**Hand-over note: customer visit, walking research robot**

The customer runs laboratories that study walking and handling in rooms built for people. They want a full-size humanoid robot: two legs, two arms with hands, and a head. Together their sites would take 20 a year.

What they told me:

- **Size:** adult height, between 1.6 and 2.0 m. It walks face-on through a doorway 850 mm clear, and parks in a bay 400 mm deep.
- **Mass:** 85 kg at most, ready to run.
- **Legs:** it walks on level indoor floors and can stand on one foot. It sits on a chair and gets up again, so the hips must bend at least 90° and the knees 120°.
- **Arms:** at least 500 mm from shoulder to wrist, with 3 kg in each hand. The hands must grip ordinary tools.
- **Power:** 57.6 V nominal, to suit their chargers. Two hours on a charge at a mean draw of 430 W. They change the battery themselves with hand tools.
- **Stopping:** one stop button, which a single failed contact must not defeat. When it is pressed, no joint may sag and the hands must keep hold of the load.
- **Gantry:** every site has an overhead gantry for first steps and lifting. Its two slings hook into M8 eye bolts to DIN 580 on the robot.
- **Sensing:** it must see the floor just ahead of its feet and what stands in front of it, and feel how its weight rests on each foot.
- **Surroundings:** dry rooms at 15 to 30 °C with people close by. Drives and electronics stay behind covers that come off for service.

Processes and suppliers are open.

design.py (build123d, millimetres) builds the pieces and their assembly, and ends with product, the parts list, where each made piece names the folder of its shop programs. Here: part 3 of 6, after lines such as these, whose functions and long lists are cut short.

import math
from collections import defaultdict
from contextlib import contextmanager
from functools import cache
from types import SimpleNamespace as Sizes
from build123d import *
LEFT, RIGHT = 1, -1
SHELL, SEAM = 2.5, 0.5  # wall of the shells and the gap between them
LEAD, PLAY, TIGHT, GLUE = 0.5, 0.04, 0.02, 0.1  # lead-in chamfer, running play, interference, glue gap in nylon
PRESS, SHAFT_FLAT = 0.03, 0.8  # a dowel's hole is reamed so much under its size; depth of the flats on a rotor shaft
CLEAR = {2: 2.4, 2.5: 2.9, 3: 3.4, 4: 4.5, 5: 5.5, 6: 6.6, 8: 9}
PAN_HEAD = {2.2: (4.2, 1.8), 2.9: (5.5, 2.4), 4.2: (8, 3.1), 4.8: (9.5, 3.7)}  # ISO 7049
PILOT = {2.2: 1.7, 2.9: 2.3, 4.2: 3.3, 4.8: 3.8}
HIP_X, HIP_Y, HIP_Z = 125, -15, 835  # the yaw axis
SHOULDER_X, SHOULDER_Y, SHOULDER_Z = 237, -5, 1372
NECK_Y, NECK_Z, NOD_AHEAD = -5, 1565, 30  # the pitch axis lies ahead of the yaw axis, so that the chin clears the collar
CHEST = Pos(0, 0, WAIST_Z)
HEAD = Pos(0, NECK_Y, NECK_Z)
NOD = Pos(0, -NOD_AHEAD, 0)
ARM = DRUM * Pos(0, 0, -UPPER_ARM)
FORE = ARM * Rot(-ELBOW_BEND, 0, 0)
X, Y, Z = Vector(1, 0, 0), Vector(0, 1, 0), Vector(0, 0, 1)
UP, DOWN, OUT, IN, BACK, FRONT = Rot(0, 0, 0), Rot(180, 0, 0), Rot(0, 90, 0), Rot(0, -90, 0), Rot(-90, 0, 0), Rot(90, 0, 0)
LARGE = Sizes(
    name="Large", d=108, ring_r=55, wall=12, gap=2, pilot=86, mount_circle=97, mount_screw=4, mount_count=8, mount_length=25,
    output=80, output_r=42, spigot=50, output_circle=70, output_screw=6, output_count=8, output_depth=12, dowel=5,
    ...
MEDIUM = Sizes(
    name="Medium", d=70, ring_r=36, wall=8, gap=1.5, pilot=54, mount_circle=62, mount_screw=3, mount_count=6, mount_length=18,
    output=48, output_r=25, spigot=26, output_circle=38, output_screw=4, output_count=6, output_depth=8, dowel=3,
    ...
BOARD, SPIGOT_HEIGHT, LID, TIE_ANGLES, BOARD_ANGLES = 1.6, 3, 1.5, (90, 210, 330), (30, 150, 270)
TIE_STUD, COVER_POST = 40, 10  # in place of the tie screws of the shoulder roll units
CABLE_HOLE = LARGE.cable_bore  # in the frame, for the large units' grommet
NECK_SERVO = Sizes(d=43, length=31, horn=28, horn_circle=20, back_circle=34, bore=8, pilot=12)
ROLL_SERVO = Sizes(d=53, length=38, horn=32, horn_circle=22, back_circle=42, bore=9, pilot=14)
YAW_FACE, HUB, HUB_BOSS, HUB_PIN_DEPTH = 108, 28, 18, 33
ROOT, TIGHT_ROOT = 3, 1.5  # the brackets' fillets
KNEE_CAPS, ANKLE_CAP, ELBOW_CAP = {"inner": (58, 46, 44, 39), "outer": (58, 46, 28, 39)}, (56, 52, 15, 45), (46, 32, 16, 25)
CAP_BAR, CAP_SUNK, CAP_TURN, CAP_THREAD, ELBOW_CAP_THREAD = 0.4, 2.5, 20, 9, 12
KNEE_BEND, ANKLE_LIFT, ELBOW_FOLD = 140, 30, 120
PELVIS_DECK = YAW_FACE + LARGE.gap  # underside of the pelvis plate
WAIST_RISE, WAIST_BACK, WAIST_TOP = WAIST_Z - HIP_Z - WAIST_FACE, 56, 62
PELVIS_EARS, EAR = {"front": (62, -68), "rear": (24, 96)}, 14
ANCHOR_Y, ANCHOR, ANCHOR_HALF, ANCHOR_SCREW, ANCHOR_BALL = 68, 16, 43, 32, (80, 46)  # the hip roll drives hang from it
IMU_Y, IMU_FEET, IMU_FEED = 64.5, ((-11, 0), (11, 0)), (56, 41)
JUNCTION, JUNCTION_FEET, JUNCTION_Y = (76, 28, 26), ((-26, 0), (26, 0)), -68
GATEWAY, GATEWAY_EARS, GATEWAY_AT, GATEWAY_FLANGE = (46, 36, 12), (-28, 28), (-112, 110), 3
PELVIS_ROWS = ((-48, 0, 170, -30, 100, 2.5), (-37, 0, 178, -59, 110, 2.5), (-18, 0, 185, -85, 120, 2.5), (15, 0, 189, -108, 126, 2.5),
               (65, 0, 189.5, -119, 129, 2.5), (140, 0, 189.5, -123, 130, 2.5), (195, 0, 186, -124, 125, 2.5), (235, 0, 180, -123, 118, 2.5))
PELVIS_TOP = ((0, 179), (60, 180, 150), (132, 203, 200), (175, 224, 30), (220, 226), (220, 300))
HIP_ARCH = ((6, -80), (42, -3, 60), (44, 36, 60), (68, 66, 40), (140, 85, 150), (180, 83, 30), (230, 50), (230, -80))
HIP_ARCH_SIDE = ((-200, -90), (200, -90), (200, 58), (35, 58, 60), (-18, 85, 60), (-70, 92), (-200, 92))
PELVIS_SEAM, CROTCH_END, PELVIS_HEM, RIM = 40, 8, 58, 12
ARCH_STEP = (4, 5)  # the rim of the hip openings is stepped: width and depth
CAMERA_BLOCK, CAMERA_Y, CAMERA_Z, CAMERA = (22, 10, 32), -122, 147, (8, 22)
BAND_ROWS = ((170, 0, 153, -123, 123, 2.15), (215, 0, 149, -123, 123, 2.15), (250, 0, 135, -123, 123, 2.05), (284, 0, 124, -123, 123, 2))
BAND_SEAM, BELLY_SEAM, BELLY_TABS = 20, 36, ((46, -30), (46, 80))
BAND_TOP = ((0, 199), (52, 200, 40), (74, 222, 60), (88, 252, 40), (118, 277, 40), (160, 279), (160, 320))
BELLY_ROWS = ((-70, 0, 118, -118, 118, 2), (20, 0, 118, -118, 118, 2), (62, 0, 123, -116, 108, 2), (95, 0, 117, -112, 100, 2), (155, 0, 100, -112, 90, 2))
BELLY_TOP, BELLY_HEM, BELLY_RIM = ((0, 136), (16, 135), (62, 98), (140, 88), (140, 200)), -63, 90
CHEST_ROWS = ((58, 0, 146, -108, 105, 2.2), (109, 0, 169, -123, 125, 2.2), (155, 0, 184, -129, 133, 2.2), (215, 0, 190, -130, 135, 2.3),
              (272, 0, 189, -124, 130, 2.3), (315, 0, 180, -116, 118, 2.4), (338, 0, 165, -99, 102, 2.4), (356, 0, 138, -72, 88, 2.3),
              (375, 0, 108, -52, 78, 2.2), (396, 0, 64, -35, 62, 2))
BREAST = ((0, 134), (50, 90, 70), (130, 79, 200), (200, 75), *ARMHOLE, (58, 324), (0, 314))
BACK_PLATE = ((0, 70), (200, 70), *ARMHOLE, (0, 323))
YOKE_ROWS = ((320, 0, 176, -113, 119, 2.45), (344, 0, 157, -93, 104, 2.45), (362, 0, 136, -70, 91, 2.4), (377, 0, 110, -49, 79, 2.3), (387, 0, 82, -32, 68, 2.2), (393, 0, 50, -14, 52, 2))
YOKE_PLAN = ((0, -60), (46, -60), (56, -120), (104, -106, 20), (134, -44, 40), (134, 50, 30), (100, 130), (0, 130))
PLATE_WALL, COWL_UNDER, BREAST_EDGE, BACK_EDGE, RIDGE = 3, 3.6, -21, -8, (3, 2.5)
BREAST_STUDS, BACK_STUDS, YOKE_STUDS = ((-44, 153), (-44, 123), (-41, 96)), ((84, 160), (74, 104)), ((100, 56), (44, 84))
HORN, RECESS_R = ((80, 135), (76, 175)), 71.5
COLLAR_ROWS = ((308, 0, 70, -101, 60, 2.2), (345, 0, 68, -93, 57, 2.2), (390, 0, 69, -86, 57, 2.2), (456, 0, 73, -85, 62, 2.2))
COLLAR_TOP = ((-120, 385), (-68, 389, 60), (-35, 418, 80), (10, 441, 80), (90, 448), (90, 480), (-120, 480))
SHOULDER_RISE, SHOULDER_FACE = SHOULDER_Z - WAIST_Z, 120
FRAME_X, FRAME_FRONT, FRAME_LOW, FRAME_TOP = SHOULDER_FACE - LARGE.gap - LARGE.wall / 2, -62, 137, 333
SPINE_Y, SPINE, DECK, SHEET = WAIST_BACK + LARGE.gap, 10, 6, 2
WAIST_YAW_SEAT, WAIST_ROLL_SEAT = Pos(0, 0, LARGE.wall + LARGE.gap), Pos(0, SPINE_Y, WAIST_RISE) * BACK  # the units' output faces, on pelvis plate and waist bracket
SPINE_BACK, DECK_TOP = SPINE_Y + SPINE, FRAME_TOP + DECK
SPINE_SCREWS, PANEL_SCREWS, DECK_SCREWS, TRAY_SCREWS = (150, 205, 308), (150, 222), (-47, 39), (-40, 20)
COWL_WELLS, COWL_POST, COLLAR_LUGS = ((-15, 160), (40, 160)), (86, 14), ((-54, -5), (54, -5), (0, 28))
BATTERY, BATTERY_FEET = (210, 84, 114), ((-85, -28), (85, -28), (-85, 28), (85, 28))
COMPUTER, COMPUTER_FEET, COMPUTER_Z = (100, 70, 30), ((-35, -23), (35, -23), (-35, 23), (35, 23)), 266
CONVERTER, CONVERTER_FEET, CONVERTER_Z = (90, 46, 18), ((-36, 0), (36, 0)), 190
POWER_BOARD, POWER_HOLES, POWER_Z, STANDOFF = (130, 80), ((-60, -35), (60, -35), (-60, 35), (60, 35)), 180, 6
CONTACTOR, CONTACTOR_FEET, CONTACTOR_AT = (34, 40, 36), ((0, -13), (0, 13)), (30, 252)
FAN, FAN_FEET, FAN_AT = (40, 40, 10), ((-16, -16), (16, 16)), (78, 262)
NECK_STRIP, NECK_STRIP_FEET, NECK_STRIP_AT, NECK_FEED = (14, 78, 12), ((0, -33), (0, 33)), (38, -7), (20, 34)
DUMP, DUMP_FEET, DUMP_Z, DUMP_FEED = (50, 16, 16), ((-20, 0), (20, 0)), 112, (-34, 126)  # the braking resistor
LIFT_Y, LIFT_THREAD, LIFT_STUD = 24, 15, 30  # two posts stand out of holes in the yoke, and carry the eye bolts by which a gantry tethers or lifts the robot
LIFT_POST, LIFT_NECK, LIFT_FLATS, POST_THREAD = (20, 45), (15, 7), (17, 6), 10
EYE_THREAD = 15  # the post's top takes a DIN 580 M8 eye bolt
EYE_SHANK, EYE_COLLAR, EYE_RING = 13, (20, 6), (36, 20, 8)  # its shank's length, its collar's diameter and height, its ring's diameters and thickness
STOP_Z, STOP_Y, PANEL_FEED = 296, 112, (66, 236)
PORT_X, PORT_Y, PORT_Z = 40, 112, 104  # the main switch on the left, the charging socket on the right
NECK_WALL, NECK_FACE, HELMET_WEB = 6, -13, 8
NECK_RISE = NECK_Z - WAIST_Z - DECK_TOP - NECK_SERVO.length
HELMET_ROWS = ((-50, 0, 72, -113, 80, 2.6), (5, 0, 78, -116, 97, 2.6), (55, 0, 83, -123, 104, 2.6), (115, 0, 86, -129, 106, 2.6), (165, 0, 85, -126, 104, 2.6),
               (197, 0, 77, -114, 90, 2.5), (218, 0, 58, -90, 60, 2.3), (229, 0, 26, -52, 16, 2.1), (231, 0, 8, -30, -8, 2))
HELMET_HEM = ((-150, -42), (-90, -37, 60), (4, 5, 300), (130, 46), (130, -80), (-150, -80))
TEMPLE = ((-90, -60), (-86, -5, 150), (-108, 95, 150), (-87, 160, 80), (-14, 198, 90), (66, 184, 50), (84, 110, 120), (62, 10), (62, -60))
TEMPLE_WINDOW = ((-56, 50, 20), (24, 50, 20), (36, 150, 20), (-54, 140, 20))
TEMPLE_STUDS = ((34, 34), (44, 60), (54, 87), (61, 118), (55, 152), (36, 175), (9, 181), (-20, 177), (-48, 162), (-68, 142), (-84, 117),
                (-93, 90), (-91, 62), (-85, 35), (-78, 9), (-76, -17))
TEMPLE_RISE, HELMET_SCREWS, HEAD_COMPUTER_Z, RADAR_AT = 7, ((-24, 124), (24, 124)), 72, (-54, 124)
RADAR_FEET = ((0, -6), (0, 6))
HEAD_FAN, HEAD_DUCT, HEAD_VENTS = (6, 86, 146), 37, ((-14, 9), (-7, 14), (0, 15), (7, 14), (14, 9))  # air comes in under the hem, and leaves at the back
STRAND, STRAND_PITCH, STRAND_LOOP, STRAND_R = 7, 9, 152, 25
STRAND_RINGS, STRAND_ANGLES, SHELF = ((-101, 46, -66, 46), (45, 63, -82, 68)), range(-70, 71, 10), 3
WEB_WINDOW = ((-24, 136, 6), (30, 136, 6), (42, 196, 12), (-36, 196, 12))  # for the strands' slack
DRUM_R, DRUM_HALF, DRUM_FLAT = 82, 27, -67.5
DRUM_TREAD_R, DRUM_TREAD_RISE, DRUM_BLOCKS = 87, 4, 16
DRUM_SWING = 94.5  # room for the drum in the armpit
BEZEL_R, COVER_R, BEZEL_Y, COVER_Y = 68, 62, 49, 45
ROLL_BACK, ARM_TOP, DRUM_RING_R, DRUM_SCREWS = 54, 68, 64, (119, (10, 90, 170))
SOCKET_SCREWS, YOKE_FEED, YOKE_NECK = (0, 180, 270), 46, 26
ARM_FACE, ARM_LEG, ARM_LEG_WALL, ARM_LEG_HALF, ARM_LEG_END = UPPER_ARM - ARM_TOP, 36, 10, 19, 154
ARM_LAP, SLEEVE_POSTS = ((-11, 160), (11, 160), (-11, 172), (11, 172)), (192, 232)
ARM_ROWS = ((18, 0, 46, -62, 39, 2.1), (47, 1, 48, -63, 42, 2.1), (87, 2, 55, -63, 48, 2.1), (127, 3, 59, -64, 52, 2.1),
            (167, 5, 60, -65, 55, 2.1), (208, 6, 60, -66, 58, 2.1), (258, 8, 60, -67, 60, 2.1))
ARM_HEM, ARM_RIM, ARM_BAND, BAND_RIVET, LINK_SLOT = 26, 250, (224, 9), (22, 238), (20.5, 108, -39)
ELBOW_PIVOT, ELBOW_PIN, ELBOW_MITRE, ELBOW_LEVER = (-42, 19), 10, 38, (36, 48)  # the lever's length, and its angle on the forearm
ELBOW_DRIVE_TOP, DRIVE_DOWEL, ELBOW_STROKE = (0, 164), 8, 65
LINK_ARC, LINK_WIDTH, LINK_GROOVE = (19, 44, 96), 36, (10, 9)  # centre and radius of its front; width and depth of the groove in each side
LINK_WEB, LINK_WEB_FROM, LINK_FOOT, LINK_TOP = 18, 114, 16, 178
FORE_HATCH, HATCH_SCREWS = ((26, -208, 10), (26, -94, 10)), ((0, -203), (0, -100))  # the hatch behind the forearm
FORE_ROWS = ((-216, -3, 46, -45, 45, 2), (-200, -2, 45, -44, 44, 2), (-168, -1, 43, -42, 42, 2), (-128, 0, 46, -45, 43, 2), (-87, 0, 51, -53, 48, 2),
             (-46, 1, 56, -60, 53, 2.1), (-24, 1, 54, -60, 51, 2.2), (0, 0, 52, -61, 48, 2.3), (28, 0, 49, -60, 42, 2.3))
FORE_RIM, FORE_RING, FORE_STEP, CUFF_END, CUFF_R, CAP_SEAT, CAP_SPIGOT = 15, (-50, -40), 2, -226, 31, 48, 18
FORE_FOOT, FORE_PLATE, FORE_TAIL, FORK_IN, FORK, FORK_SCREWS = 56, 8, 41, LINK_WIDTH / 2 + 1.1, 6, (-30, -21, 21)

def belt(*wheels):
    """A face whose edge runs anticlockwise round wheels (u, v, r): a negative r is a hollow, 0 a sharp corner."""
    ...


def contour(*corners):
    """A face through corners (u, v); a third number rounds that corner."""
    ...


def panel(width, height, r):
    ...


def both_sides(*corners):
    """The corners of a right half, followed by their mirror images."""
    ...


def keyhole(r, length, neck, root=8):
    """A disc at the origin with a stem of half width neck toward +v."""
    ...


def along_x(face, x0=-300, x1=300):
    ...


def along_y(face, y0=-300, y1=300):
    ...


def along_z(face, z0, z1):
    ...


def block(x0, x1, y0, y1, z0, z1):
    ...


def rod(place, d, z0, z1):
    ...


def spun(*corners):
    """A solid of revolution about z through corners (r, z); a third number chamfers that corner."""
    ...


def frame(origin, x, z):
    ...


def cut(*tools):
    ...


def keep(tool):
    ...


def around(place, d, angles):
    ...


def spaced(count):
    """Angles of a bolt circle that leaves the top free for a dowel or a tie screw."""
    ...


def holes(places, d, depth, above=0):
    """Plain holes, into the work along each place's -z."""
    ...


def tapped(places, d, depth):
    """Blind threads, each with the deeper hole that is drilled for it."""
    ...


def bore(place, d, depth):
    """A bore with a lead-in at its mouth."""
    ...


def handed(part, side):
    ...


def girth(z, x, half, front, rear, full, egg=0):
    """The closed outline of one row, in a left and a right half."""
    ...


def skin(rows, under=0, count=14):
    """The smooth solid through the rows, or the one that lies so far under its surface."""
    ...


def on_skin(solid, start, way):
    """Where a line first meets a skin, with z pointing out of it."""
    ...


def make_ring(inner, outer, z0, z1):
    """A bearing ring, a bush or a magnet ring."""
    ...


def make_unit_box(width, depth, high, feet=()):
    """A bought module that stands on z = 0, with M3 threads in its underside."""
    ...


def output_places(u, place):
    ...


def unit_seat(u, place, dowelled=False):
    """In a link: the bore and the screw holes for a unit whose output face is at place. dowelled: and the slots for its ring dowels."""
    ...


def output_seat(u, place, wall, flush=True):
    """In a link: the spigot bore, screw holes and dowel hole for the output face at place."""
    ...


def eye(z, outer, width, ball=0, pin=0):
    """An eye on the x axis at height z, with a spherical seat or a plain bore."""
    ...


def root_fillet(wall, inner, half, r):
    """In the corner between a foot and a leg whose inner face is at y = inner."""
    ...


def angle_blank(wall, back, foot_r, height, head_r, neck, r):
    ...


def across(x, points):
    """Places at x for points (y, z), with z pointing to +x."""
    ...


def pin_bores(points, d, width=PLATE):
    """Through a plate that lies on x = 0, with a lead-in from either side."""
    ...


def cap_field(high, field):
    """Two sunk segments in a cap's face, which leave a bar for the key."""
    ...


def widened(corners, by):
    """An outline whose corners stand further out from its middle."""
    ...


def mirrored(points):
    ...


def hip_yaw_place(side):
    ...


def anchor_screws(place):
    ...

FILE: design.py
def make_pelvis_plate():
    u, front, rear = LARGE, PELVIS_EARS["front"], PELVIS_EARS["rear"]
    with BuildPart() as plate:
        with BuildSketch():
            add(belt(*both_sides((*front, 10), (HIP_X, HIP_Y, u.ring_r), (ANCHOR_HALF + 24, ANCHOR_Y + 6, -24), (ANCHOR_HALF - 12, rear[1] - 4, 12))))
        extrude(amount=u.wall)
        for side in (LEFT, RIGHT):
            unit_seat(u, hip_yaw_place(side))
        unit_seat(u, WAIST_YAW_SEAT, dowelled=True)
        holes([Pos(x, y, u.wall) for x, y in mirrored((front, rear))], 4, u.wall)
        holes([Pos(x, IMU_Y, u.wall) for x, _ in IMU_FEET] + [Pos(x, JUNCTION_Y, u.wall) for x, _ in JUNCTION_FEET], CLEAR[3], u.wall)
        holes([Pos(0, JUNCTION_Y, u.wall)], CABLE_HOLE, u.wall)
        holes([Pos(*IMU_FEED, u.wall)], MEDIUM.cable_bore, u.wall)
        holes(anchor_screws(UP), CLEAR[8], u.wall)
    return plate.part


def make_roll_anchor():
    """It stands on the pelvis plate, and a hip roll drive hangs behind each arm."""
    x, z = ANCHOR_BALL
    with BuildPart() as anchor:
        with BuildSketch(Plane.XZ):
            add(belt(*both_sides((ANCHOR_HALF, 0, 0), (ANCHOR_HALF + 10, 20, -10), (x, z, 11), (30, z - 2, 14))))
            add(belt((-12, 28, 13), (12, 28, 13)), mode=Mode.SUBTRACT)
        extrude(amount=ANCHOR / 2, both=True)
        holes([Pos(way * x, ANCHOR / 2, z) * BACK for way in (-1, 1)], 8, ANCHOR)
        tapped(anchor_screws(Pos(0, -ANCHOR_Y - ANCHOR / 2)), 8, 16)
    return anchor.part


def make_waist_bracket():
    u, top = LARGE, WAIST_RISE + WAIST_TOP
    with BuildPart() as bracket:
        add(along_z(keyhole(u.output_r, WAIST_BACK, 36), 0, u.wall))
        add(along_y(belt((36, 0, 0), (44.5, WAIST_RISE - 46, -8.5), (0, WAIST_RISE, u.ring_r), (22, top - 6, 6), (-22, top - 6, 6),
                         (0, WAIST_RISE, u.ring_r), (-44.5, WAIST_RISE - 46, -8.5), (-36, 0, 0)), WAIST_BACK - u.wall, WAIST_BACK))
        root_fillet(u.wall, WAIST_BACK - u.wall, 36, ROOT)
        output_seat(u, UP, u.wall, flush=False)
        unit_seat(u, WAIST_ROLL_SEAT, dowelled=True)
        tapped(belly_screws(Pos(0, 0, WAIST_RISE), 0), 4, 7)
    return bracket.part


def belly_screws(place, above):
    return [place * Pos(x, WAIST_BACK - LARGE.wall / 2, WAIST_TOP + above) for x in (-9, 9)]


def above(corners, down=0):
    """What lies above a symmetric outline, seen from the front."""
    return along_y(Pos(0, -down) * contour(*both_sides(*corners)))


def hip_arches(grow=0):
    arch = along_y(Pos(-grow, grow) * contour(*HIP_ARCH)) & along_x(Pos(0, grow) * contour(*HIP_ARCH_SIDE))
    return [arch, arch.mirror(Plane.YZ)]


def make_pelvis_shell(half):
    x, y = PELVIS_EARS[half]
    with BuildPart(mode=Mode.PRIVATE) as room:
        add(skin(PELVIS_ROWS, SHELL))
        if half == "front":
            cut(*(arch & block(-250, 250, -200, -10, -99, 200) for arch in hip_arches(ARCH_STEP[0] + SHELL)))
            add(skin(PELVIS_ROWS, RIM) & block(-250, 250, -200, 0, -99, 120))
        cut(above(PELVIS_TOP, SHELL))
        for side in (-1, 1):
            cut(block(side * (x - EAR / 2), side * (x + EAR / 2), *sorted((y - math.copysign(7, y), math.copysign(150, y))), PELVIS_DECK - EAR, PELVIS_DECK))
    with BuildPart() as shell:
        add(skin(PELVIS_ROWS))
        cut(room.part)
        keep(half_room(half, PELVIS_SEAM))
        cut(above(PELVIS_TOP), *hip_arches(), block(-250, 250, CROTCH_END, 200, -99, PELVIS_HEM - 0.5))
        cut(along_z(Face(girth(0, 0, 143, -114, 114, 2.1)), 165, 300))
        cut(*(rod(Pos(side * HIP_X, HIP_Y), LARGE.d + 4, 165, YAW_FACE + LARGE.length + 3) for side in (-1, 1)))  # over the hip yaw units, inside the waist band
        holes([Pos(side * x, y, PELVIS_DECK) for side in (-1, 1)], CLEAR[4], EAR)
        if half == "front":
            cut(*((arch & block(-250, 250, -200, -14, -99, 200)) - skin(PELVIS_ROWS, ARCH_STEP[1]) for arch in hip_arches(ARCH_STEP[0])))
            wide, _, high = CAMERA_BLOCK
            cut(block(-wide / 2, wide / 2, -150, CAMERA_Y, CAMERA_Z - high / 2, CAMERA_Z + high / 2), rod(Pos(0, -110, CAMERA_Z) * FRONT, 8, 0, 20))
            add([rod(place, 7, -12, 0) & skin(PELVIS_ROWS, 1) for place in gateway_screws(UP)])
            holes(gateway_screws(UP), PILOT[2.9], 7.5)
    return shell.part


def gateway_screws(place, above=0):
    return [place * Pos(x, GATEWAY_AT[0] + above, GATEWAY_AT[1]) * BACK for x in GATEWAY_EARS]


def make_gateway():
    with BuildPart() as gateway:
        add(make_unit_box(*GATEWAY))
        add(along_z(belt(*((x, 0, 4) for x in GATEWAY_EARS)), 0, GATEWAY_FLANGE))
        holes([Pos(x, 0, GATEWAY_FLANGE) for x in GATEWAY_EARS], 3.2, GATEWAY_FLANGE)
    return gateway.part


def camera_case(grow=0):
    wide, high = CAMERA
    return block(-wide / 2 - grow, wide / 2 + grow, -0.2 - wide - grow, grow and 1, 2 - CAMERA_BLOCK[2] / 2, 2 - CAMERA_BLOCK[2] / 2 + high + 5 * grow)


def make_camera_hood():
    """The small block on the pelvis; a camera looks down through its floor."""
    wide, deep, high = CAMERA_BLOCK
    with BuildPart() as hood:
        add(along_z(contour((-wide / 2 + 0.2, 0), (-wide / 2 + 2, -deep, 1), (wide / 2 - 2, -deep, 1), (wide / 2 - 0.2, 0)), 0.2 - high / 2, high / 2 - 0.2))
        cut(camera_case(GLUE))
        holes([Pos(0, -CAMERA[0] / 2 - 0.2, 0.2 - high / 2) * DOWN], 5, 3)
    return hood.part


def make_floor_camera():
    with BuildPart() as camera:
        add(camera_case())
    return camera.part


def half_room(half, seam):
    return block(-250, 250, *((-200, seam) if half == "front" else (seam + SEAM, 200)), -99, 300)

def make_waist_band(half):
    """Each half is bonded to its half of the pelvis, and comes off with it."""
    with BuildPart() as band:
        add(skin(BAND_ROWS))
        cut(skin(BAND_ROWS, SHELL))
        keep(above(PELVIS_TOP))
        keep(half_room(half, BAND_SEAM))
        cut(above(BAND_TOP))
    return band.part


@cache
def belly_studs():
    return both_hands([on_skin(skin(BELLY_ROWS), (200, y, z), -X) for y, z in BELLY_TABS])


def make_belly(half):
    """The rear stays on the waist bracket; the front comes off, and opens the way to the waist roll unit."""
    with BuildPart() as belly:
        add(skin(BELLY_ROWS))
        cut(skin(BELLY_ROWS, SHELL) - block(-150, 150, WAIST_BACK - LARGE.wall - 2, WAIST_BACK, WAIST_TOP, WAIST_TOP + 6))
        keep(half_room(half, BELLY_SEAM))
        cut(above(BELLY_TOP), block(-150, 150, 0, 150, BELLY_RIM, 200), block(-150, 150, -150, 150, -99, BELLY_HEM))
        cut(block(-150, 150, -150, 150, -99, BELLY_HEM + 8) - block(-42, 42, -150, 0, -99, 0))  # over the hip yaw units' plugs
        if half == "front":
            for y, z in BELLY_TABS:
                add((skin(BELLY_ROWS, 1) & block(-150, 150, BELLY_SEAM - 12, BELLY_SEAM, z - 6, z + 6)) - skin(BELLY_ROWS, 6))
                add((skin(BELLY_ROWS, SHELL + 0.2) & block(-150, 150, BELLY_SEAM, y + 5, z - 6, z + 6)) - skin(BELLY_ROWS, 6))
            stud_bosses(belly_studs(), 2.9, SHELL + 0.2, 10)
        else:
            stud_seats(belly_studs(), 2.9, SHELL + 0.2)
            holes(belly_screws(UP, 6), CLEAR[4], 6)
            holes(output_places(LARGE, Pos(0, 130, 0) * BACK), 12, 40)  # for the key that bolts on the spine
    return belly.part


# ---- Chest frame

def on_spine(points, x=0, z=0, y=SPINE_BACK):
    """Places on the spine's back; a point's second number runs downward, as seen from behind."""
    return [Pos(x + u, y, z - v) * BACK for u, v in points]


def on_panel(points, z=0, y=FRAME_FRONT - SHEET):
    return [Pos(u, y, z + v) * FRONT for u, v in points]


def frame_points(heights, way=1):
    return mirrored([(FRAME_X, way * z) for z in heights])


def make_spine():
    u, edge = LARGE, FRAME_X + LARGE.wall / 2
    with BuildPart() as spine:
        add(along_y(belt((0, 0, u.output_r), (66, 98, -24), (edge - 8, FRAME_LOW + 4, 8), (edge - 8, 312, 8),
                         (8 - edge, 312, 8), (8 - edge, FRAME_LOW + 4, 8), (-66, 98, -24)), SPINE_Y, SPINE_BACK))
        cut(along_y(Pos(0, POWER_Z) * panel(106, 76, 12)), along_y(belt((-80, 299, 11), (80, 299, 11))))
        for side in (-1, 1):
            plug = side * (SHOULDER_FACE - u.length - u.socket_axis)
            cut(along_y(belt((plug, SHOULDER_RISE, 7.5), (plug, 299, 7.5))))
            cut(along_y(belt((side * 86, 156, 14), (side * 86, 214, 14))))
            holes(on_spine([(0, 0)], side * FAN_AT[0], FAN_AT[1]), 36, SPINE)
            holes(on_spine([(side * u_, v) for u_, v in FAN_FEET], side * FAN_AT[0], FAN_AT[1]), 3, SPINE)
            holes(on_spine(CONTACTOR_FEET, side * CONTACTOR_AT[0], CONTACTOR_AT[1]), CLEAR[3], SPINE)
        output_seat(u, Pos(0, SPINE_Y, 0) * BACK, SPINE)
        holes(on_spine(frame_points(SPINE_SCREWS, -1)), CLEAR[6], SPINE)
        holes(on_spine(POWER_HOLES, 0, POWER_Z), 3, SPINE)
        holes(on_spine(DUMP_FEET, 0, DUMP_Z), CLEAR[3], SPINE)
        holes(on_spine([(0, 0)], *DUMP_FEED), MEDIUM.cable_bore, SPINE)
    return spine.part


@cache
def make_shoulder_plate(side=LEFT):
    if side == RIGHT:
        return handed(make_shoulder_plate(LEFT), side)
    u = LARGE
    with BuildPart() as plate:
        with BuildSketch(Plane.YZ):
            add(contour((FRAME_FRONT, FRAME_LOW), (SPINE_Y, FRAME_LOW), (SPINE_Y, FRAME_TOP, 10), (FRAME_FRONT, FRAME_TOP, 8)))
            add(contour((-44, 172, 10), (34, 172, 10), (34, 214, 10), (-44, 214, 10)), mode=Mode.SUBTRACT)
        extrude(amount=u.wall / 2, both=True)
        unit_seat(u, Pos(u.wall / 2 + u.gap, SHOULDER_Y, SHOULDER_RISE) * OUT)
        holes(across(u.wall / 2, COWL_WELLS), 4, u.wall)
        tapped([Pos(0, SPINE_Y, z) * BACK for z in SPINE_SCREWS], 6, 12)
        tapped([Pos(0, FRAME_FRONT, z) * FRONT for z in PANEL_SCREWS], 4, 10)
        tapped([Pos(0, y, FRAME_TOP) for y in DECK_SCREWS] + [Pos(0, y, FRAME_LOW) * DOWN for y in TRAY_SCREWS], 4, 10)
        tapped([Pos(0, LIFT_Y, FRAME_TOP)], 8, LIFT_THREAD)
    return plate.part


def make_neck_deck():
    edge = FRAME_X + LARGE.wall / 2
    with BuildPart() as deck:
        with BuildSketch():
            add(contour((-edge, -54, 6), (edge, -54, 6), (edge, 50, 6), (-edge, 50, 6)))
            for side in (-1, 1):
                add(belt((side * 84, -26, 16), (side * 84, -12, 16)), mode=Mode.SUBTRACT)
        extrude(amount=DECK)
        holes([Pos(x, y, DECK) for x, y in frame_points(DECK_SCREWS)], CLEAR[4], DECK)
        holes([Pos(x, y, DECK) for x, y in frame_points([LIFT_Y])], CLEAR[8], DECK)
        holes([Pos(x, y, DECK) for x, y in (*mirrored([COWL_POST]), *COLLAR_LUGS)], 4, DECK)
        holes(around(Pos(0, NECK_Y, DECK), NECK_SERVO.back_circle, spaced(4)), CLEAR[3], DECK)
        holes([Pos(x, y, DECK) for x, y in mirrored([(NECK_STRIP_AT[0], NECK_STRIP_AT[1] + v) for _, v in NECK_STRIP_FEET])], CLEAR[3], DECK)
        holes([Pos(x, y, DECK) for x, y in ((0, NECK_Y), *mirrored([NECK_FEED]))], CABLE_HOLE, DECK)
    return deck.part


def make_lifting_post():
    """A stud through the deck holds it on the shoulder plate; its neck leaves room for the shoulder yoke."""
    (d, high), (neck, low), (flats, deep) = LIFT_POST, LIFT_NECK, LIFT_FLATS
    with BuildPart() as post:
        add(spun((0, 0), (neck / 2, 0, 0.2), (neck / 2, low), (d / 2, low + (d - neck) / 2), (d / 2, high, 0.2), (0, high)))
        cut(*(block(-d, d, flats / 2, d, high - deep, high).moved(Rot(0, 0, turn)) for turn in (0, 180)))
        tapped([Pos(0, 0, high)], 8, EYE_THREAD)
        tapped([DOWN], 8, POST_THREAD)
    return post.part


def make_eye_bolt():
    """Its collar lies on z = 0, and its ring stands in the yz plane, along the way the robot walks."""
    (collar, high), (outer, inner, thick) = EYE_COLLAR, EYE_RING
    ring = Pos(0, 0, outer / 2) * OUT
    with BuildPart() as bolt:
        add(rod(ring, outer, -thick / 2, thick / 2))
        cut(rod(ring, inner, -thick, thick), block(-thick, thick, -outer, outer, -1, 2))
        add(spun((0, -EYE_SHANK), (4, -EYE_SHANK, 1), (4, 0), (collar / 2, 0), (collar / 2, high), (0, high)))
    return bolt.part


def make_battery_tray():
    edge = FRAME_X + LARGE.wall / 2
    with BuildPart() as tray:
        with BuildSketch():
            add(contour((-edge, FRAME_FRONT, 6), (edge, FRAME_FRONT, 6), (edge, SPINE_Y, 6), (-edge, SPINE_Y, 6)))
            with Locations((-48, 0), (48, 0)):
                RectangleRounded(76, 80, 12, mode=Mode.SUBTRACT)
            with Locations(*frame_points(TRAY_SCREWS)):
                Circle(CLEAR[4] / 2, mode=Mode.SUBTRACT)
        extrude(amount=SHEET)
    return tray.part


def battery_place():
    return Pos(0, FRAME_FRONT + STANDOFF, FRAME_LOW + BATTERY[1] / 2) * BACK


def make_front_panel():
    """The battery's drawer front, which also carries the motion computer and the converter; y is the height in the chest."""
    edge, top = FRAME_X + LARGE.wall / 2, COMPUTER_Z + COMPUTER[1] / 2
    with BuildPart() as front:
        with BuildSketch():
            add(contour(*both_sides((edge, FRAME_LOW + 6, 6), (edge, PANEL_SCREWS[1] + 8, 6), (55, top, 10))))
            with Locations(*frame_points(PANEL_SCREWS)):
                Circle(CLEAR[4] / 2, mode=Mode.SUBTRACT)
            for points, z in ((BATTERY_FEET, FRAME_LOW + BATTERY[1] / 2), (COMPUTER_FEET, COMPUTER_Z)):
                with Locations(*((x, z + v) for x, v in points)):
                    Circle(CLEAR[3] / 2, mode=Mode.SUBTRACT)
            with Locations(*((x, CONVERTER_Z) for x, _ in CONVERTER_FEET)):
                Circle(CLEAR[3] / 2, mode=Mode.SUBTRACT)
            with Locations(*mirrored([PANEL_FEED])):
                Circle(CABLE_HOLE / 2, mode=Mode.SUBTRACT)
        extrude(amount=SHEET)
    return front.part


def make_board(size, *drilled):
    """drilled: pairs of a hole's diameter and its places."""
    with BuildPart() as board:
        with BuildSketch():
            Rectangle(*size)
            for d, points in drilled:
                with Locations(*points):
                    Circle(d / 2, mode=Mode.SUBTRACT)
        extrude(amount=BOARD)
    return board.part


def make_fan():
    with BuildPart() as fan:
        add(make_unit_box(*FAN))
        cut(make_ring(20, 37, 2, FAN[2]), *(rod(place, 8, 0, 2) for place in around(UP, 28.5, range(0, 360, 45))))
        holes([Pos(x, y, FAN[2]) for x in (-16, 16) for y in (-16, 16)], CLEAR[3], FAN[2])
    return fan.part


def make_stop_button():
    """A mushroom head on a 16 mm stem, with its contact block behind the panel."""
    with BuildPart() as button:
        add(spun((0, 22), (14.5, 22, 3), (14.5, 13), (9, 11), (9, 3), (11, 3), (11, 0), (8, 0), (8, -28, 1), (0, -28)))
    return button.part


def make_panel_part(mouth):
    """A 16 mm switch or socket: a flange with its button or its mouth, and a threaded stem."""
    with BuildPart() as part:
        add(spun((0, 2.5 - mouth), (6, 2.5 - mouth), (6, 3), (9.5, 3, 0.8), (9.5, 0), (8, 0), (8, -22, 1), (0, -22)))
    return part.part


# ---- Chest shells

@cache
def chest_studs(which):
    """Where the screws of the breastplate, the back plate or the yoke stand on the left side."""
    if which == "yoke":
        return [on_skin(skin(YOKE_ROWS), (x, y, 500), -Z) for x, y in YOKE_STUDS]
    return [on_skin(skin(CHEST_ROWS), (300, y, z), -X) for y, z in (BREAST_STUDS if which == "breast" else BACK_STUDS)]


def both_hands(places):
    flip = lambda v: Vector(-v.X, v.Y, v.Z)
    return [*places, *(Plane(flip(p.position), z_dir=flip(Plane(p).z_dir)).location for p in places)]


def stud_seats(places, d, depth):
    """In the outer piece: a spot face, a hole, and a pad that reaches down to the inner piece."""
    add([rod(place, 2 * d, -depth, -1.5) for place in places])
    cut(*(spun((0, 3), (PAN_HEAD[d][0] / 2 + 0.3, 3), (PAN_HEAD[d][0] / 2 + 0.3, -0.5), (d / 2 + 0.2, -0.5), (d / 2 + 0.2, -depth - 1), (0, -depth - 1)).moved(place) for place in places))


def stud_bosses(places, d, depth, reach):
    """In the inner piece: a boss with a pilot hole."""
    add([rod(place, 2.2 * d, -reach, -depth) for place in places])
    cut(*(spun((0, 0), (1.2 * d, 0), (1.2 * d, -depth), (PILOT[d] / 2, -depth), (PILOT[d] / 2, -reach - 1), (0, -reach - 1)).moved(place) for place in places))


def collar_hole():
    return along_z(Face(girth(0, 0, 70.5, -101, 60, 2.2)), 314.5, 480)


def lift_ways():
    return [rod(Pos(x, y), LIFT_POST[0] + 3 * SEAM, DECK_TOP, 420) for x, y in frame_points([LIFT_Y])]


def drawer_way():
    """Behind the breastplate the cowls leave room for the battery's drawer to slide out."""
    edge = FRAME_X + LARGE.wall / 2 + 2
    return along_y(contour((0, FRAME_LOW - 4), (edge, FRAME_LOW - 4, 6), (edge, PANEL_SCREWS[1] + 11, 6), (70, 290), (0, 290)), -200, FRAME_FRONT)


def make_breastplate():
    half, high = RIDGE
    with BuildPart() as plate:
        add(skin(CHEST_ROWS))
        add(skin(CHEST_ROWS, -high) & along_z(contour((-half - 2, -100), (-half, -140), (half, -140), (half + 2, -100)), 100, 330))
        cut(skin(CHEST_ROWS, PLATE_WALL))
        keep(along_y(contour(*both_sides(*BREAST)), -200, BREAST_EDGE))
        stud_seats(both_hands(chest_studs("breast")), 4.8, COWL_UNDER - 0.2)
    return plate.part


def back_ports():
    """Where the stop button, the main switch and the charging socket sit."""
    return [Pos(at) * BACK for at in ((0, STOP_Y, STOP_Z), (PORT_X, PORT_Y, PORT_Z), (-PORT_X, PORT_Y, PORT_Z))]


def make_back_plate():
    with BuildPart() as plate:
        add(skin(CHEST_ROWS))
        cut(skin(CHEST_ROWS, PLATE_WALL))
        keep(along_y(contour(*both_sides(*BACK_PLATE[1:-1])), BACK_EDGE, 200))
        stud_seats(both_hands(chest_studs("back")), 4.8, COWL_UNDER - 0.2)
        for place, d in zip(back_ports(), (33, 25, 25)):
            add(rod(place, d + 5, -3, 20) & skin(CHEST_ROWS, 1))
            cut(rod(place, d, 0, 30), rod(place, 16.2, -9, 1))
        vents = [(side * x, z) for side in (-1, 1) for x, low in ((66, 240), (42, 130)) for z in range(low, low + 50, 9)]
        cut(*(along_y(belt((x - 18, z, 2), (x + 18, z, 2)), 80, 160) for x, z in vents))
    return plate.part


def make_yoke():
    """A hump round the collar, whose edge lies on the cowls."""
    with BuildPart() as yoke:
        add(skin(YOKE_ROWS) - skin(YOKE_ROWS, PLATE_WALL))
        keep(along_z(contour(*both_sides(*YOKE_PLAN[1:-1])), BACK_PLATE[-1][1] + 1 + SEAM, 420).cut(collar_hole(), *lift_ways()))
        cut(skin(CHEST_ROWS, COWL_UNDER - 0.3))
        stud_seats(both_hands(chest_studs("yoke")), 4.8, COWL_UNDER - 0.2)
    return yoke.part


@cache
def make_cowl(side=LEFT):
    """The green inner shell round one shoulder; breastplate, back plate and yoke are screwed to it."""
    if side == RIGHT:
        return handed(make_cowl(LEFT), side)
    axis, face = Pos(0, SHOULDER_Y, SHOULDER_RISE) * OUT, FRAME_X + LARGE.wall / 2
    wells = across(face, COWL_WELLS) + [Pos(*COWL_POST, DECK_TOP)]
    swing = lambda r: Solid.make_sphere(r).moved(Pos(SHOULDER_X, SHOULDER_Y, SHOULDER_RISE) * OUT)
    with BuildPart() as cowl:
        add(skin(CHEST_ROWS, COWL_UNDER))
        add(spun((0, HORN[0][1]), HORN[0], (*HORN[1], 2), (0, HORN[1][1])).moved(axis))
        cut(skin(CHEST_ROWS, COWL_UNDER + SHELL).cut(rod(axis, 2 * (RECESS_R + SHELL), HORN[0][1] + 2, 250), swing(DRUM_SWING + SHELL), *(rod(well, 13, 0, 99) for well in wells)))
        keep(along_y(contour((SEAM / 2, 304), (92, 304, 20), (100, 200, 40), (122, 84), (220, 84), (220, 420), (SEAM / 2, 420))))
        cut(rod(axis, 2 * RECESS_R, face, 250), swing(DRUM_SWING), collar_hole(), block(-1, 30, 60, 150, 280, 322), drawer_way(), *lift_ways())
        for well in wells:
            cut(rod(well, 8.5, 3, 120), rod(well, CLEAR[4], 0, 3))
        stud_bosses(chest_studs("breast") + chest_studs("back"), 4.8, COWL_UNDER - 0.2, 17)
        stud_bosses(chest_studs("yoke"), 4.8, COWL_UNDER - 0.2, 22)
    return cowl.part


def strand_points(ring):
    """About the head's frame, at the front and at the rear."""
    z, half, front, rear = ring
    return [Vector(1.05 * half * math.sin(a), (front + rear) / 2 + way * (rear - front) / 2 * math.cos(a) ** 0.7, z) for way in (-1, 1) for a in map(math.radians, STRAND_ANGLES)]


def strand_shelves(ring):
    """Both reach from the strands' holes out to the wall."""
    points, shelves = strand_points(ring), []
    for row, way in ((points[:len(STRAND_ANGLES)], -1), (points[len(STRAND_ANGLES):], 1)):
        edge = [(0.86 * p.X, p.Y - way * STRAND) for p in row[::2]]
        face = contour(*edge, (99, edge[-1][1]), (99, way * 150), (-99, way * 150), (-99, edge[0][1]))
        shelves.append(along_z(face.cut(*(Pos(p.X, p.Y) * Face(Wire.make_circle(STRAND / 2 + 0.1)) for p in row)), ring[0] - SHELF, ring[0]))
    return shelves


def make_collar():
    with BuildPart() as collar:
        add(skin(COLLAR_ROWS))
        lugs = [along_z(belt((x, y, 7), (1.5 * x, 1.8 * y, 9)), DECK_TOP, DECK_TOP + 4) for x, y in COLLAR_LUGS]
        cut(skin(COLLAR_ROWS, 3.5).cut(*lugs, *(shelf.moved(CHEST.inverse() * HEAD) for shelf in strand_shelves(STRAND_RINGS[0]))))
        cut(along_x(contour(*COLLAR_TOP)), block(-99, 99, -56, 99, 290, DECK_TOP), block(-99, 99, -120, 0, 290, 316))
        holes([Pos(x, y, DECK_TOP + 4) for x, y in COLLAR_LUGS], CLEAR[4], 4)
    return collar.part


# ---- Neck and head

def horn_seat(s, place, wall, play=0):
    """In a link: the pilot bore and the screw holes for a servo's horn at place."""
    bore(place * DOWN, s.pilot + play, wall)
    holes(around(place * Pos(0, 0, wall), s.horn_circle, spaced(4)), CLEAR[3], wall)


def make_neck_post():
    s, inner = NECK_SERVO, NECK_SERVO.length + NECK_FACE
    with BuildPart() as post:
        add(along_z(keyhole(16, inner + NECK_WALL, 16), 0, NECK_WALL))
        add(along_y(belt((-16, 0, 0), (16, 0, 0), (36, 50, -20), (NOD_AHEAD, NECK_RISE, 22), (4, 66, 20)), inner, inner + NECK_WALL))
        root_fillet(NECK_WALL, inner, 16, TIGHT_ROOT)
        horn_seat(s, UP, NECK_WALL)
        back = Pos(NOD_AHEAD, inner + NECK_WALL, NECK_RISE) * BACK
        holes(around(back, s.back_circle, spaced(4)), CLEAR[3], NECK_WALL)
        holes([back], CABLE_HOLE, NECK_WALL)
    return post.part


def make_head_plate():
    x = NECK_FACE - NECK_WALL
    with BuildPart() as plate:
        with BuildSketch(Plane.YZ.offset(x)):
            add(belt((-NOD_AHEAD, 0, 17), (38, 46, 9), (38, 124, 9), (RADAR_AT[0], 132, 8), (RADAR_AT[0], 104, 8)))
            add(contour((-24, 44, 8), (24, 44, 8), (24, 108, 8), (-24, 108, 8)), mode=Mode.SUBTRACT)
        extrude(amount=NECK_WALL)
        horn_seat(NECK_SERVO, NOD * Pos(NECK_FACE, 0, 0) * IN, NECK_WALL)
        holes(across(NECK_FACE, [(y, HEAD_COMPUTER_Z + z) for y, z in COMPUTER_FEET] + [(RADAR_AT[0], RADAR_AT[1] + z) for _, z in RADAR_FEET]), CLEAR[3], NECK_WALL)
        holes(across(NECK_FACE, HELMET_SCREWS), 4, NECK_WALL)
    return plate.part


@cache
def temple_studs():
    return [on_skin(skin(HELMET_ROWS, -TEMPLE_RISE, 18), (200, y, z), -X) for y, z in TEMPLE_STUDS]


def make_helmet():
    x, fan = NECK_FACE - NECK_WALL, Pos(HEAD_FAN) * FRONT
    web = along_x(contour((-38, 114, 6), (44, 114, 6), (70, 240), (-90, 240)) - contour(*WEB_WINDOW), x - HELMET_WEB, x)
    web = web.cut(*(rod(place, CLEAR[4], -HELMET_WEB, 0) for place in across(x, HELMET_SCREWS)))
    duct = along_z(panel(FAN[0] + 2, FAN[1] + 2, 4) - Face(Wire.make_circle(HEAD_DUCT / 2)), -30, 0).cut(*(rod(Pos(u, v), PILOT[2.9], -8, 0) for u, v in FAN_FEET))
    with BuildPart() as helmet:
        add(skin(HELMET_ROWS, 0, 18) - skin(HELMET_ROWS, 3, 18).cut(*strand_shelves(STRAND_RINGS[1])))
        keep(block(0, 150, -200, 200, -99, 300).cut(along_x(contour(*HELMET_HEM)), along_x(contour(*TEMPLE_WINDOW), 50, 160)))
        stud_bosses(temple_studs(), 4.2, TEMPLE_RISE - 0.2, TEMPLE_RISE + 10)
        mirror(about=Plane.YZ)
        add(skin(HELMET_ROWS, 1.5, 18).intersect(Compound([web, duct.moved(fan)])).solids())
        cut(*(along_z(belt((-half, v, 2), (half, v, 2)), -30, 0).moved(fan) for v, half in HEAD_VENTS))
    return helmet.part


@cache
def make_temple(side=LEFT):
    """A side plate of the helmet."""
    if side == RIGHT:
        return handed(make_temple(LEFT), side)
    with BuildPart() as temple:
        add(skin(HELMET_ROWS, -TEMPLE_RISE, 18))
        cut(skin(HELMET_ROWS, -0.6, 18), skin(HELMET_ROWS, SHELL - TEMPLE_RISE, 18) & along_x(contour(*TEMPLE_WINDOW)))
        keep(along_x(contour(*TEMPLE), 20, 150))
        cut(along_x(contour(*HELMET_HEM)))
        stud_seats(temple_studs(), 4.2, TEMPLE_RISE - 0.2)
    return temple.part


# ---- Shoulder

def make_shoulder_yoke():
    u, reach = LARGE, SHOULDER_X - SHOULDER_FACE
    with BuildPart() as yoke:
        angle_blank(u.wall, ROLL_BACK + u.wall, u.output_r, reach, u.output_r, YOKE_NECK, ROOT)
        output_seat(u, UP, u.wall)
        output_seat(u, Pos(0, ROLL_BACK, reach) * BACK, u.wall)
        holes(around(Pos(0, 0, u.wall), u.output_circle, SOCKET_SCREWS), 3, u.wall)
        holes([Pos(0, ROLL_BACK + u.wall, YOKE_FEED) * BACK], CABLE_HOLE, u.wall)
    return yoke.part


def make_socket():
    """The dish between chest and drum."""
    r = RECESS_R - 1.5
    with BuildPart() as socket:
        add(spun((22, 0), (r - 14, 0), (r, 16), (r - SHELL, 17), (r - 15, SHELL), (22, SHELL)))
        cut(block(-YOKE_NECK - SEAM, YOKE_NECK + SEAM, ROLL_BACK - ROOT, 99, -1, 30))
        holes(around(Pos(0, 0, SHELL), LARGE.output_circle, SOCKET_SCREWS), CLEAR[3], SHELL)
    return socket.part


def drum_screws(place, y):
    return [place * Pos(0, y, 0) * FRONT * p for p in around(UP, *DRUM_SCREWS)]


def make_drum_bracket():
    u, back = LARGE, ROLL_BACK - LARGE.gap
    with BuildPart() as bracket:
        add(along_z(belt((0, 0, 26), (32, 26, 8), (40, back, 0), (-40, back, 0), (-32, 26, 8)), 0, u.wall))
        add(along_y(Pos(0, ARM_TOP) * Rot(0, 0, 180) * keyhole(DRUM_RING_R, ARM_TOP, 40), back - u.wall, back))
        root_fillet(u.wall, back - u.wall, 40, TIGHT_ROOT)
        output_seat(MEDIUM, UP, u.wall)
        unit_seat(u, Pos(0, ROLL_BACK, ARM_TOP) * BACK)
        holes(drum_screws(Pos(0, 0, ARM_TOP), back - u.wall), 3, u.wall)
        cut(block(-3.5, 3.5, -40, 0, u.wall - 5, u.wall))  # the way for the arm's cable
    return bracket.part


def make_drum():
    rear = ROLL_BACK - LARGE.gap - LARGE.wall
    with BuildPart() as drum:
        add(spun((DRUM_R - 5, -DRUM_HALF), (DRUM_R, -DRUM_HALF, 1.5), (DRUM_R, DRUM_HALF, 1.5), (DRUM_R - 4, DRUM_HALF), (BEZEL_R, rear), (LARGE.ring_r, rear),
                 (LARGE.ring_r, rear - 3), (BEZEL_R - 1, rear - 3), (DRUM_R - 5, DRUM_HALF - 3), (DRUM_R - SHELL, DRUM_HALF - 3), (DRUM_R - SHELL, 3 - DRUM_HALF),
                 (DRUM_R - 5, 3 - DRUM_HALF)).moved(BACK))
        centre, half = Pos(0, 0, DRUM_TREAD_RISE), DRUM_HALF - 1.6
        groove = block(DRUM_TREAD_R - 3, 120, -half, half, -1.5, 1.5)
        tread = spun((0, -half), (DRUM_TREAD_R, -half, 1.2), (DRUM_TREAD_R, half, 1.2), (0, half)).moved(centre * BACK)
        add(tread.cut(*(groove.moved(centre * Rot(0, (k + 0.5) * 360 / DRUM_BLOCKS, 0)) for k in range(DRUM_BLOCKS)), rod(BACK, 2 * DRUM_R - 2, -half, half)))
        cut(rod(centre * BACK, 2 * (DRUM_TREAD_R - 3 - SHELL), 4 - DRUM_HALF, DRUM_HALF - 4))
        cut(block(-99, 99, -60, 60, -99, DRUM_FLAT), block(-40.5, 40.5, -60, 60, -99, LARGE.wall - ARM_TOP + TIGHT_ROOT))
        holes(drum_screws(UP, rear - 3), CLEAR[3], 3)
    return drum.part


def cover_screws(place, y):
    return [place * Pos(0, -y, 0) * FRONT * p for p in around(UP, LARGE.mount_circle, (0, 120, 240))]


@cache
def make_drum_cover(side=LEFT):
    if side == RIGHT:
        return handed(make_drum_cover(LEFT), side)
    post = LARGE.length + COVER_POST - ROLL_BACK
    with BuildPart() as cover:
        add(spun((0, COVER_Y), (COVER_R, COVER_Y), (COVER_R + 1, BEZEL_Y), (BEZEL_R, BEZEL_Y, 0.8), (DRUM_R - 4, DRUM_HALF + 3), (DRUM_R - 4, DRUM_HALF + 0.2),
                 (DRUM_R - 6, DRUM_HALF + 0.2), (DRUM_R - 6, DRUM_HALF + 2.5), (BEZEL_R, COVER_Y - 2), (0, COVER_Y - 2)).moved(FRONT))
        for place in cover_screws(UP, COVER_Y):
            add(spun((0, -1), (7.5, -1), (7.5, 1), (5, 3), (0, 3)).moved(place))
            cut(rod(place, 8.6, -3, post - COVER_Y))
        holes(cover_screws(UP, COVER_Y + 3), CLEAR[4], 10)
        cut(block(-99, 99, -60, 60, -99, DRUM_FLAT))
    return cover.part


# ---- Upper arm and elbow

def arm_bracket_place():
    return frame((0, 0, ARM_FACE - MEDIUM.gap), -X, -Z)


def on_arm_leg(points, out=0):
    """Places on the back of the arm bracket's leg."""
    return [Pos(x, ARM_LEG + ARM_LEG_WALL + out, z) * BACK for x, z in points]


def sleeve_posts(out=0):
    return on_arm_leg([(0, z) for z in SLEEVE_POSTS], out)


def make_arm_bracket():
    """Its ring holds the yaw unit, and its leg the curved link."""
    u, into, half, back = MEDIUM, arm_bracket_place().inverse(), ARM_LEG_HALF, ARM_LEG + ARM_LEG_WALL
    length = ARM_FACE - u.gap - ARM_LEG_END
    with BuildPart() as bracket:
        add(along_z(keyhole(u.ring_r, back, half, 10), 0, u.wall))
        add(along_y(contour((-half, 0), (half, 0), (half, length, 4), (-half, length, 4)), ARM_LEG, back))
        root_fillet(u.wall, ARM_LEG, half, TIGHT_ROOT)
        unit_seat(u, Pos(0, 0, -u.gap) * DOWN)
        holes([into * place for place in on_arm_leg(ARM_LAP)], CLEAR[5], ARM_LEG_WALL)
        holes([into * place for place in sleeve_posts()], 3, ARM_LEG_WALL)
    return bracket.part


def link_slot(z0, z1):
    return block(-LINK_SLOT[0], LINK_SLOT[0], -99, -20, z0, z1)


def mitre_room(pivot, angle):
    """What lies ahead of the plane on which the sleeves meet when the elbow is shut; it leans from a sleeve's axis by this angle."""
    return block(-99, 99, -99, SEAM, -99, 99).moved(Pos(0, *pivot) * Rot(angle, 0, 0))


@cache
def make_arm_sleeve(side=LEFT):
    if side == RIGHT:
        return handed(make_arm_sleeve(LEFT), side)
    trims = [mitre_room(ELBOW_PIVOT, ELBOW_MITRE), link_slot(0, LINK_SLOT[1])]  # the mitre blunts the slot's corners
    with BuildPart() as sleeve:
        add([skin(ARM_ROWS), skin(ARM_ROWS, -2.5) & block(ARM_BAND[1], 99, -99, 99, ARM_BAND[0], 270)])
        cut(skin(ARM_ROWS, SHELL).cut(*(rod(place, 10, 0, 50) for place in sleeve_posts())))
        keep(block(-90, 90, -90, 90, ARM_HEM, ARM_RIM).cut(*trims))
        add(spun((0, -2), (4, -2), (4, 0.6), (2.5, 2), (0, 2.3)).moved(on_skin(skin(ARM_ROWS, -2.5), (BAND_RIVET[0], -99, BAND_RIVET[1]), Y)))
        cut(*(spun((0, 0), (CLEAR[3] / 2, 0), (CLEAR[3] / 2, 3), (3.25, 3), (3.25, 50), (0, 50)).moved(place) for place in sleeve_posts()),
            *(rod(place, 10, 0, 50) for place in on_arm_leg(ARM_LAP)))  # for the link's screws
    return sleeve.part


@cache
def make_arm_deck(side=LEFT):
    """It closes the top of the sleeve round the yaw unit."""
    if side == RIGHT:
        return handed(make_arm_deck(LEFT), side)
    with BuildPart() as deck:
        add(along_z(Face(girth(0, *ARM_ROWS[-1][1:])), 0, SHEET))
        cut(along_z(belt((0, 0, MEDIUM.ring_r + 0.5), *mirrored([(ARM_LEG_HALF - 1, ARM_LEG + ARM_LEG_WALL - 1, 3)])[::-1]), 0, SHEET))
    return deck.part

def make_elbow_link():
    """The curved link is the upper arm's bone: it hangs from the arm bracket, bends over the elbow drive, and carries the elbow's pin."""
    (y, z, r), (groove, deep), half = LINK_ARC, LINK_GROOVE, LINK_WIDTH / 2
    arc = Pos(y, z) * Edge.make_circle(r - 13, start_angle=143, end_angle=208)
    with BuildPart() as link:
        with BuildSketch(Plane.YZ):
            add(belt((ARM_LEG, ARM_LEG_END, 0), (ARM_LEG, LINK_TOP, 0), (-32, LINK_TOP - 20, 20), (-72, 118, -20), LINK_ARC, (-53, -13, 7), (*ELBOW_PIVOT, ELBOW_PIN),
                     (-18, 50, -28), (-19.5, 148.5, -8.5), (ARM_LEG - LINK_FOOT, 147, -10)))
        extrude(amount=half, both=True)
        with BuildSketch(Plane.YZ.offset(half - deep), Plane.YZ.offset(-half)):
            SlotArc(arc, groove)
        extrude(amount=deep, mode=Mode.SUBTRACT)
        cut(*(block(side * LINK_WEB / 2, side * half, -99, ARM_LEG - LINK_FOOT, LINK_WEB_FROM, LINK_TOP) for side in (-1, 1)))
        pin_bores([ELBOW_PIVOT], ELBOW_PIN + 2, LINK_WIDTH)
        holes(across(LINK_WEB / 2, [ELBOW_DRIVE_TOP]), DRIVE_DOWEL - PRESS, LINK_WEB)
        tapped(on_arm_leg(ARM_LAP, -ARM_LEG_WALL), 5, 11)
    return link.part


def fork_pins():
    """On the forearm: the elbow's pin, and the one that the drive pushes."""
    pivot, (r, angle) = (FORE.inverse() * ARM * Pos(0, *ELBOW_PIVOT)).position, ELBOW_LEVER
    return tuple(pivot)[1:], tuple(pivot + (Y * r).rotate(Axis.X, angle))[1:]


def elbow_drive_ends():
    return ELBOW_DRIVE_TOP, tuple((ARM.inverse() * FORE * Pos(0, *fork_pins()[1])).position)[1:]


def make_elbow_drive():
    """Motor, inverted roller screw, brake, absolute encoder and driver in one case, hung from its clevis."""
    gap = LINK_WEB / 2 + 0.2
    with BuildPart() as case:
        add(spun((0, -12), (19, -12, 4), (19, -106, 4), (0, -106)))
        add([along_x(keyhole(8, 14, 8).rotate(Axis.Z, 180), *sorted((side * gap, side * (gap + 4.8)))) for side in (-1, 1)])
        cut(rod(OUT, DRIVE_DOWEL + PLAY, -20, 20), rod(UP, 10.1, -106, ELBOW_STROKE + 22 - 106))
    return case.part


def make_elbow_rod():
    length = math.dist(*elbow_drive_ends())
    with BuildPart() as part:
        add(rod(UP, 10, 5 - length, ELBOW_STROKE + 31 - length))
        eye(-length, 16, 16, pin=DRIVE_DOWEL)
    return part.part


def make_elbow_cap():
    """Its spigot passes through the sleeve, which it holds, and stands on the fork; a threaded rod draws the two caps together."""
    (base, face, high, field), r, foot = ELBOW_CAP, CAP_SPIGOT / 2, FORK_IN + FORK - CAP_SEAT
    with BuildPart() as cap:
        add(spun((0, foot), (r, foot, LEAD), (r, 0), (base / 2, 0, LEAD), (base / 2, 3), (face / 2, high), (0, high)))
        cap_field(high, field)
        tapped([Pos(0, 0, foot) * DOWN], 6, ELBOW_CAP_THREAD)
    return cap.part


# ---- Forearm and wrist

def fore_screws(y=FORE_TAIL):
    return [Pos(x, y, FORE_PLATE / 2 - FORE_FOOT) * BACK for x in (-6, 6)]


def fork_screws():
    return [(y, FORE_PLATE / 2 - FORE_FOOT) for y in FORK_SCREWS]


def make_fore_plate():
    """It joins the two sides of the elbow's fork, and the forearm servo hangs under it."""
    top = Pos(0, 0, FORE_PLATE - FORE_FOOT)
    with BuildPart() as plate:
        add(along_z(contour(*both_sides((FORK_IN, FORK_SCREWS[0] - 5), (FORK_IN, FORK_SCREWS[-1] + 6, 4), (11, FORE_TAIL, 2))), -FORE_FOOT, FORE_PLATE - FORE_FOOT))
        holes(around(top, ROLL_SERVO.back_circle, spaced(4)), CLEAR[3], FORE_PLATE)
        holes([top], CABLE_HOLE, FORE_PLATE)
        tapped([place for places in outside(UP, fork_screws(), FORK_IN) for place in places], 4, 10)
        tapped(fore_screws(), 3, 8)
    return plate.part


def make_elbow_fork():
    """One side of it."""
    (pivot, lever), (front, *_, rear) = fork_pins(), fork_screws()
    with BuildPart() as fork:
        with BuildSketch(Plane.YZ):
            add(belt((*front, 4), (*rear, 4), (0, 0, CAP_SPIGOT / 2), (*lever, 8), (*pivot, 9)))
            add(belt((-16, -28, 10), (-22, 4, 7)), mode=Mode.SUBTRACT)
        extrude(amount=FORK / 2, both=True)
        for points, d in (([pivot], ELBOW_PIN - PRESS), ([lever], DRIVE_DOWEL - PRESS), ([(0, 0)], CLEAR[6]), (fork_screws(), CLEAR[4])):
            holes(across(FORK / 2, points), d, FORK)
    return fork.part


@cache
def hatch_screws():
    return [on_skin(skin(FORE_ROWS), (x, 99, z), -Y) for x, z in HATCH_SCREWS]


def hatch_room(grow=0):
    return along_y(contour(*widened(both_sides(*FORE_HATCH), grow)), 14, 99)


@cache
def make_fore_sleeve(side=LEFT):
    if side == RIGHT:
        return handed(make_fore_sleeve(LEFT), side)
    (end, x, *_), (low, high), seat = FORE_ROWS[0], FORE_RING, CAP_SEAT - SEAM
    pads = [rod(turn, ELBOW_CAP[0] + 6, seat - 3, 99) for turn in (OUT, IN)] + [rod(place, 10, 0, 30) for place in fore_screws()]
    trims = [mitre_room(fork_pins()[0], ELBOW_MITRE + ELBOW_FOLD - 180), link_slot(LINK_SLOT[2], 40), hatch_room(SEAM),
             *(spun((0, 0), (CAP_SPIGOT / 2 + 0.1, 0), (CAP_SPIGOT / 2 + 0.1, seat), (ELBOW_CAP[0] / 2 + SEAM, seat), (ELBOW_CAP[0] / 2 + SEAM, 99), (0, 99)).moved(turn) for turn in (OUT, IN)),
             *(spun((0, 0), (CLEAR[3] / 2, 0), (CLEAR[3] / 2, 3), (3.25, 3), (3.25, 30), (0, 30)).moved(place) for place in fore_screws())]
    with BuildPart() as sleeve:
        add([skin(FORE_ROWS), skin(FORE_ROWS, -FORE_STEP) & block(-99, 99, -99, 99, low, high)])
        cut(skin(FORE_ROWS, SHELL).cut(*pads, block(-99, 99, -99, 99, -240, end + 3)))
        keep(block(-90, 90, -90, 90, end, FORE_RIM).cut(*trims))
        add([spun((0, end), (42, end), (CUFF_R + 2, CUFF_END), (0, CUFF_END)).moved(Pos(x / 3, 0, 0)), *(rod(place, 18, -8, -SHELL - 1.2) for place in hatch_screws()),
             *(rod(place * Pos(0, 0, -4), 20, -3, 2) - hatch_room(SEAM) for place in hatch_screws())])
        cut(spun((0, CUFF_END), (CUFF_R, CUFF_END), (CUFF_R + 8, end + 1), (CUFF_R + 8, end + 4), (0, end + 4)), *(rod(place, PILOT[2.9], -12, 0) for place in hatch_screws()))
    return sleeve.part
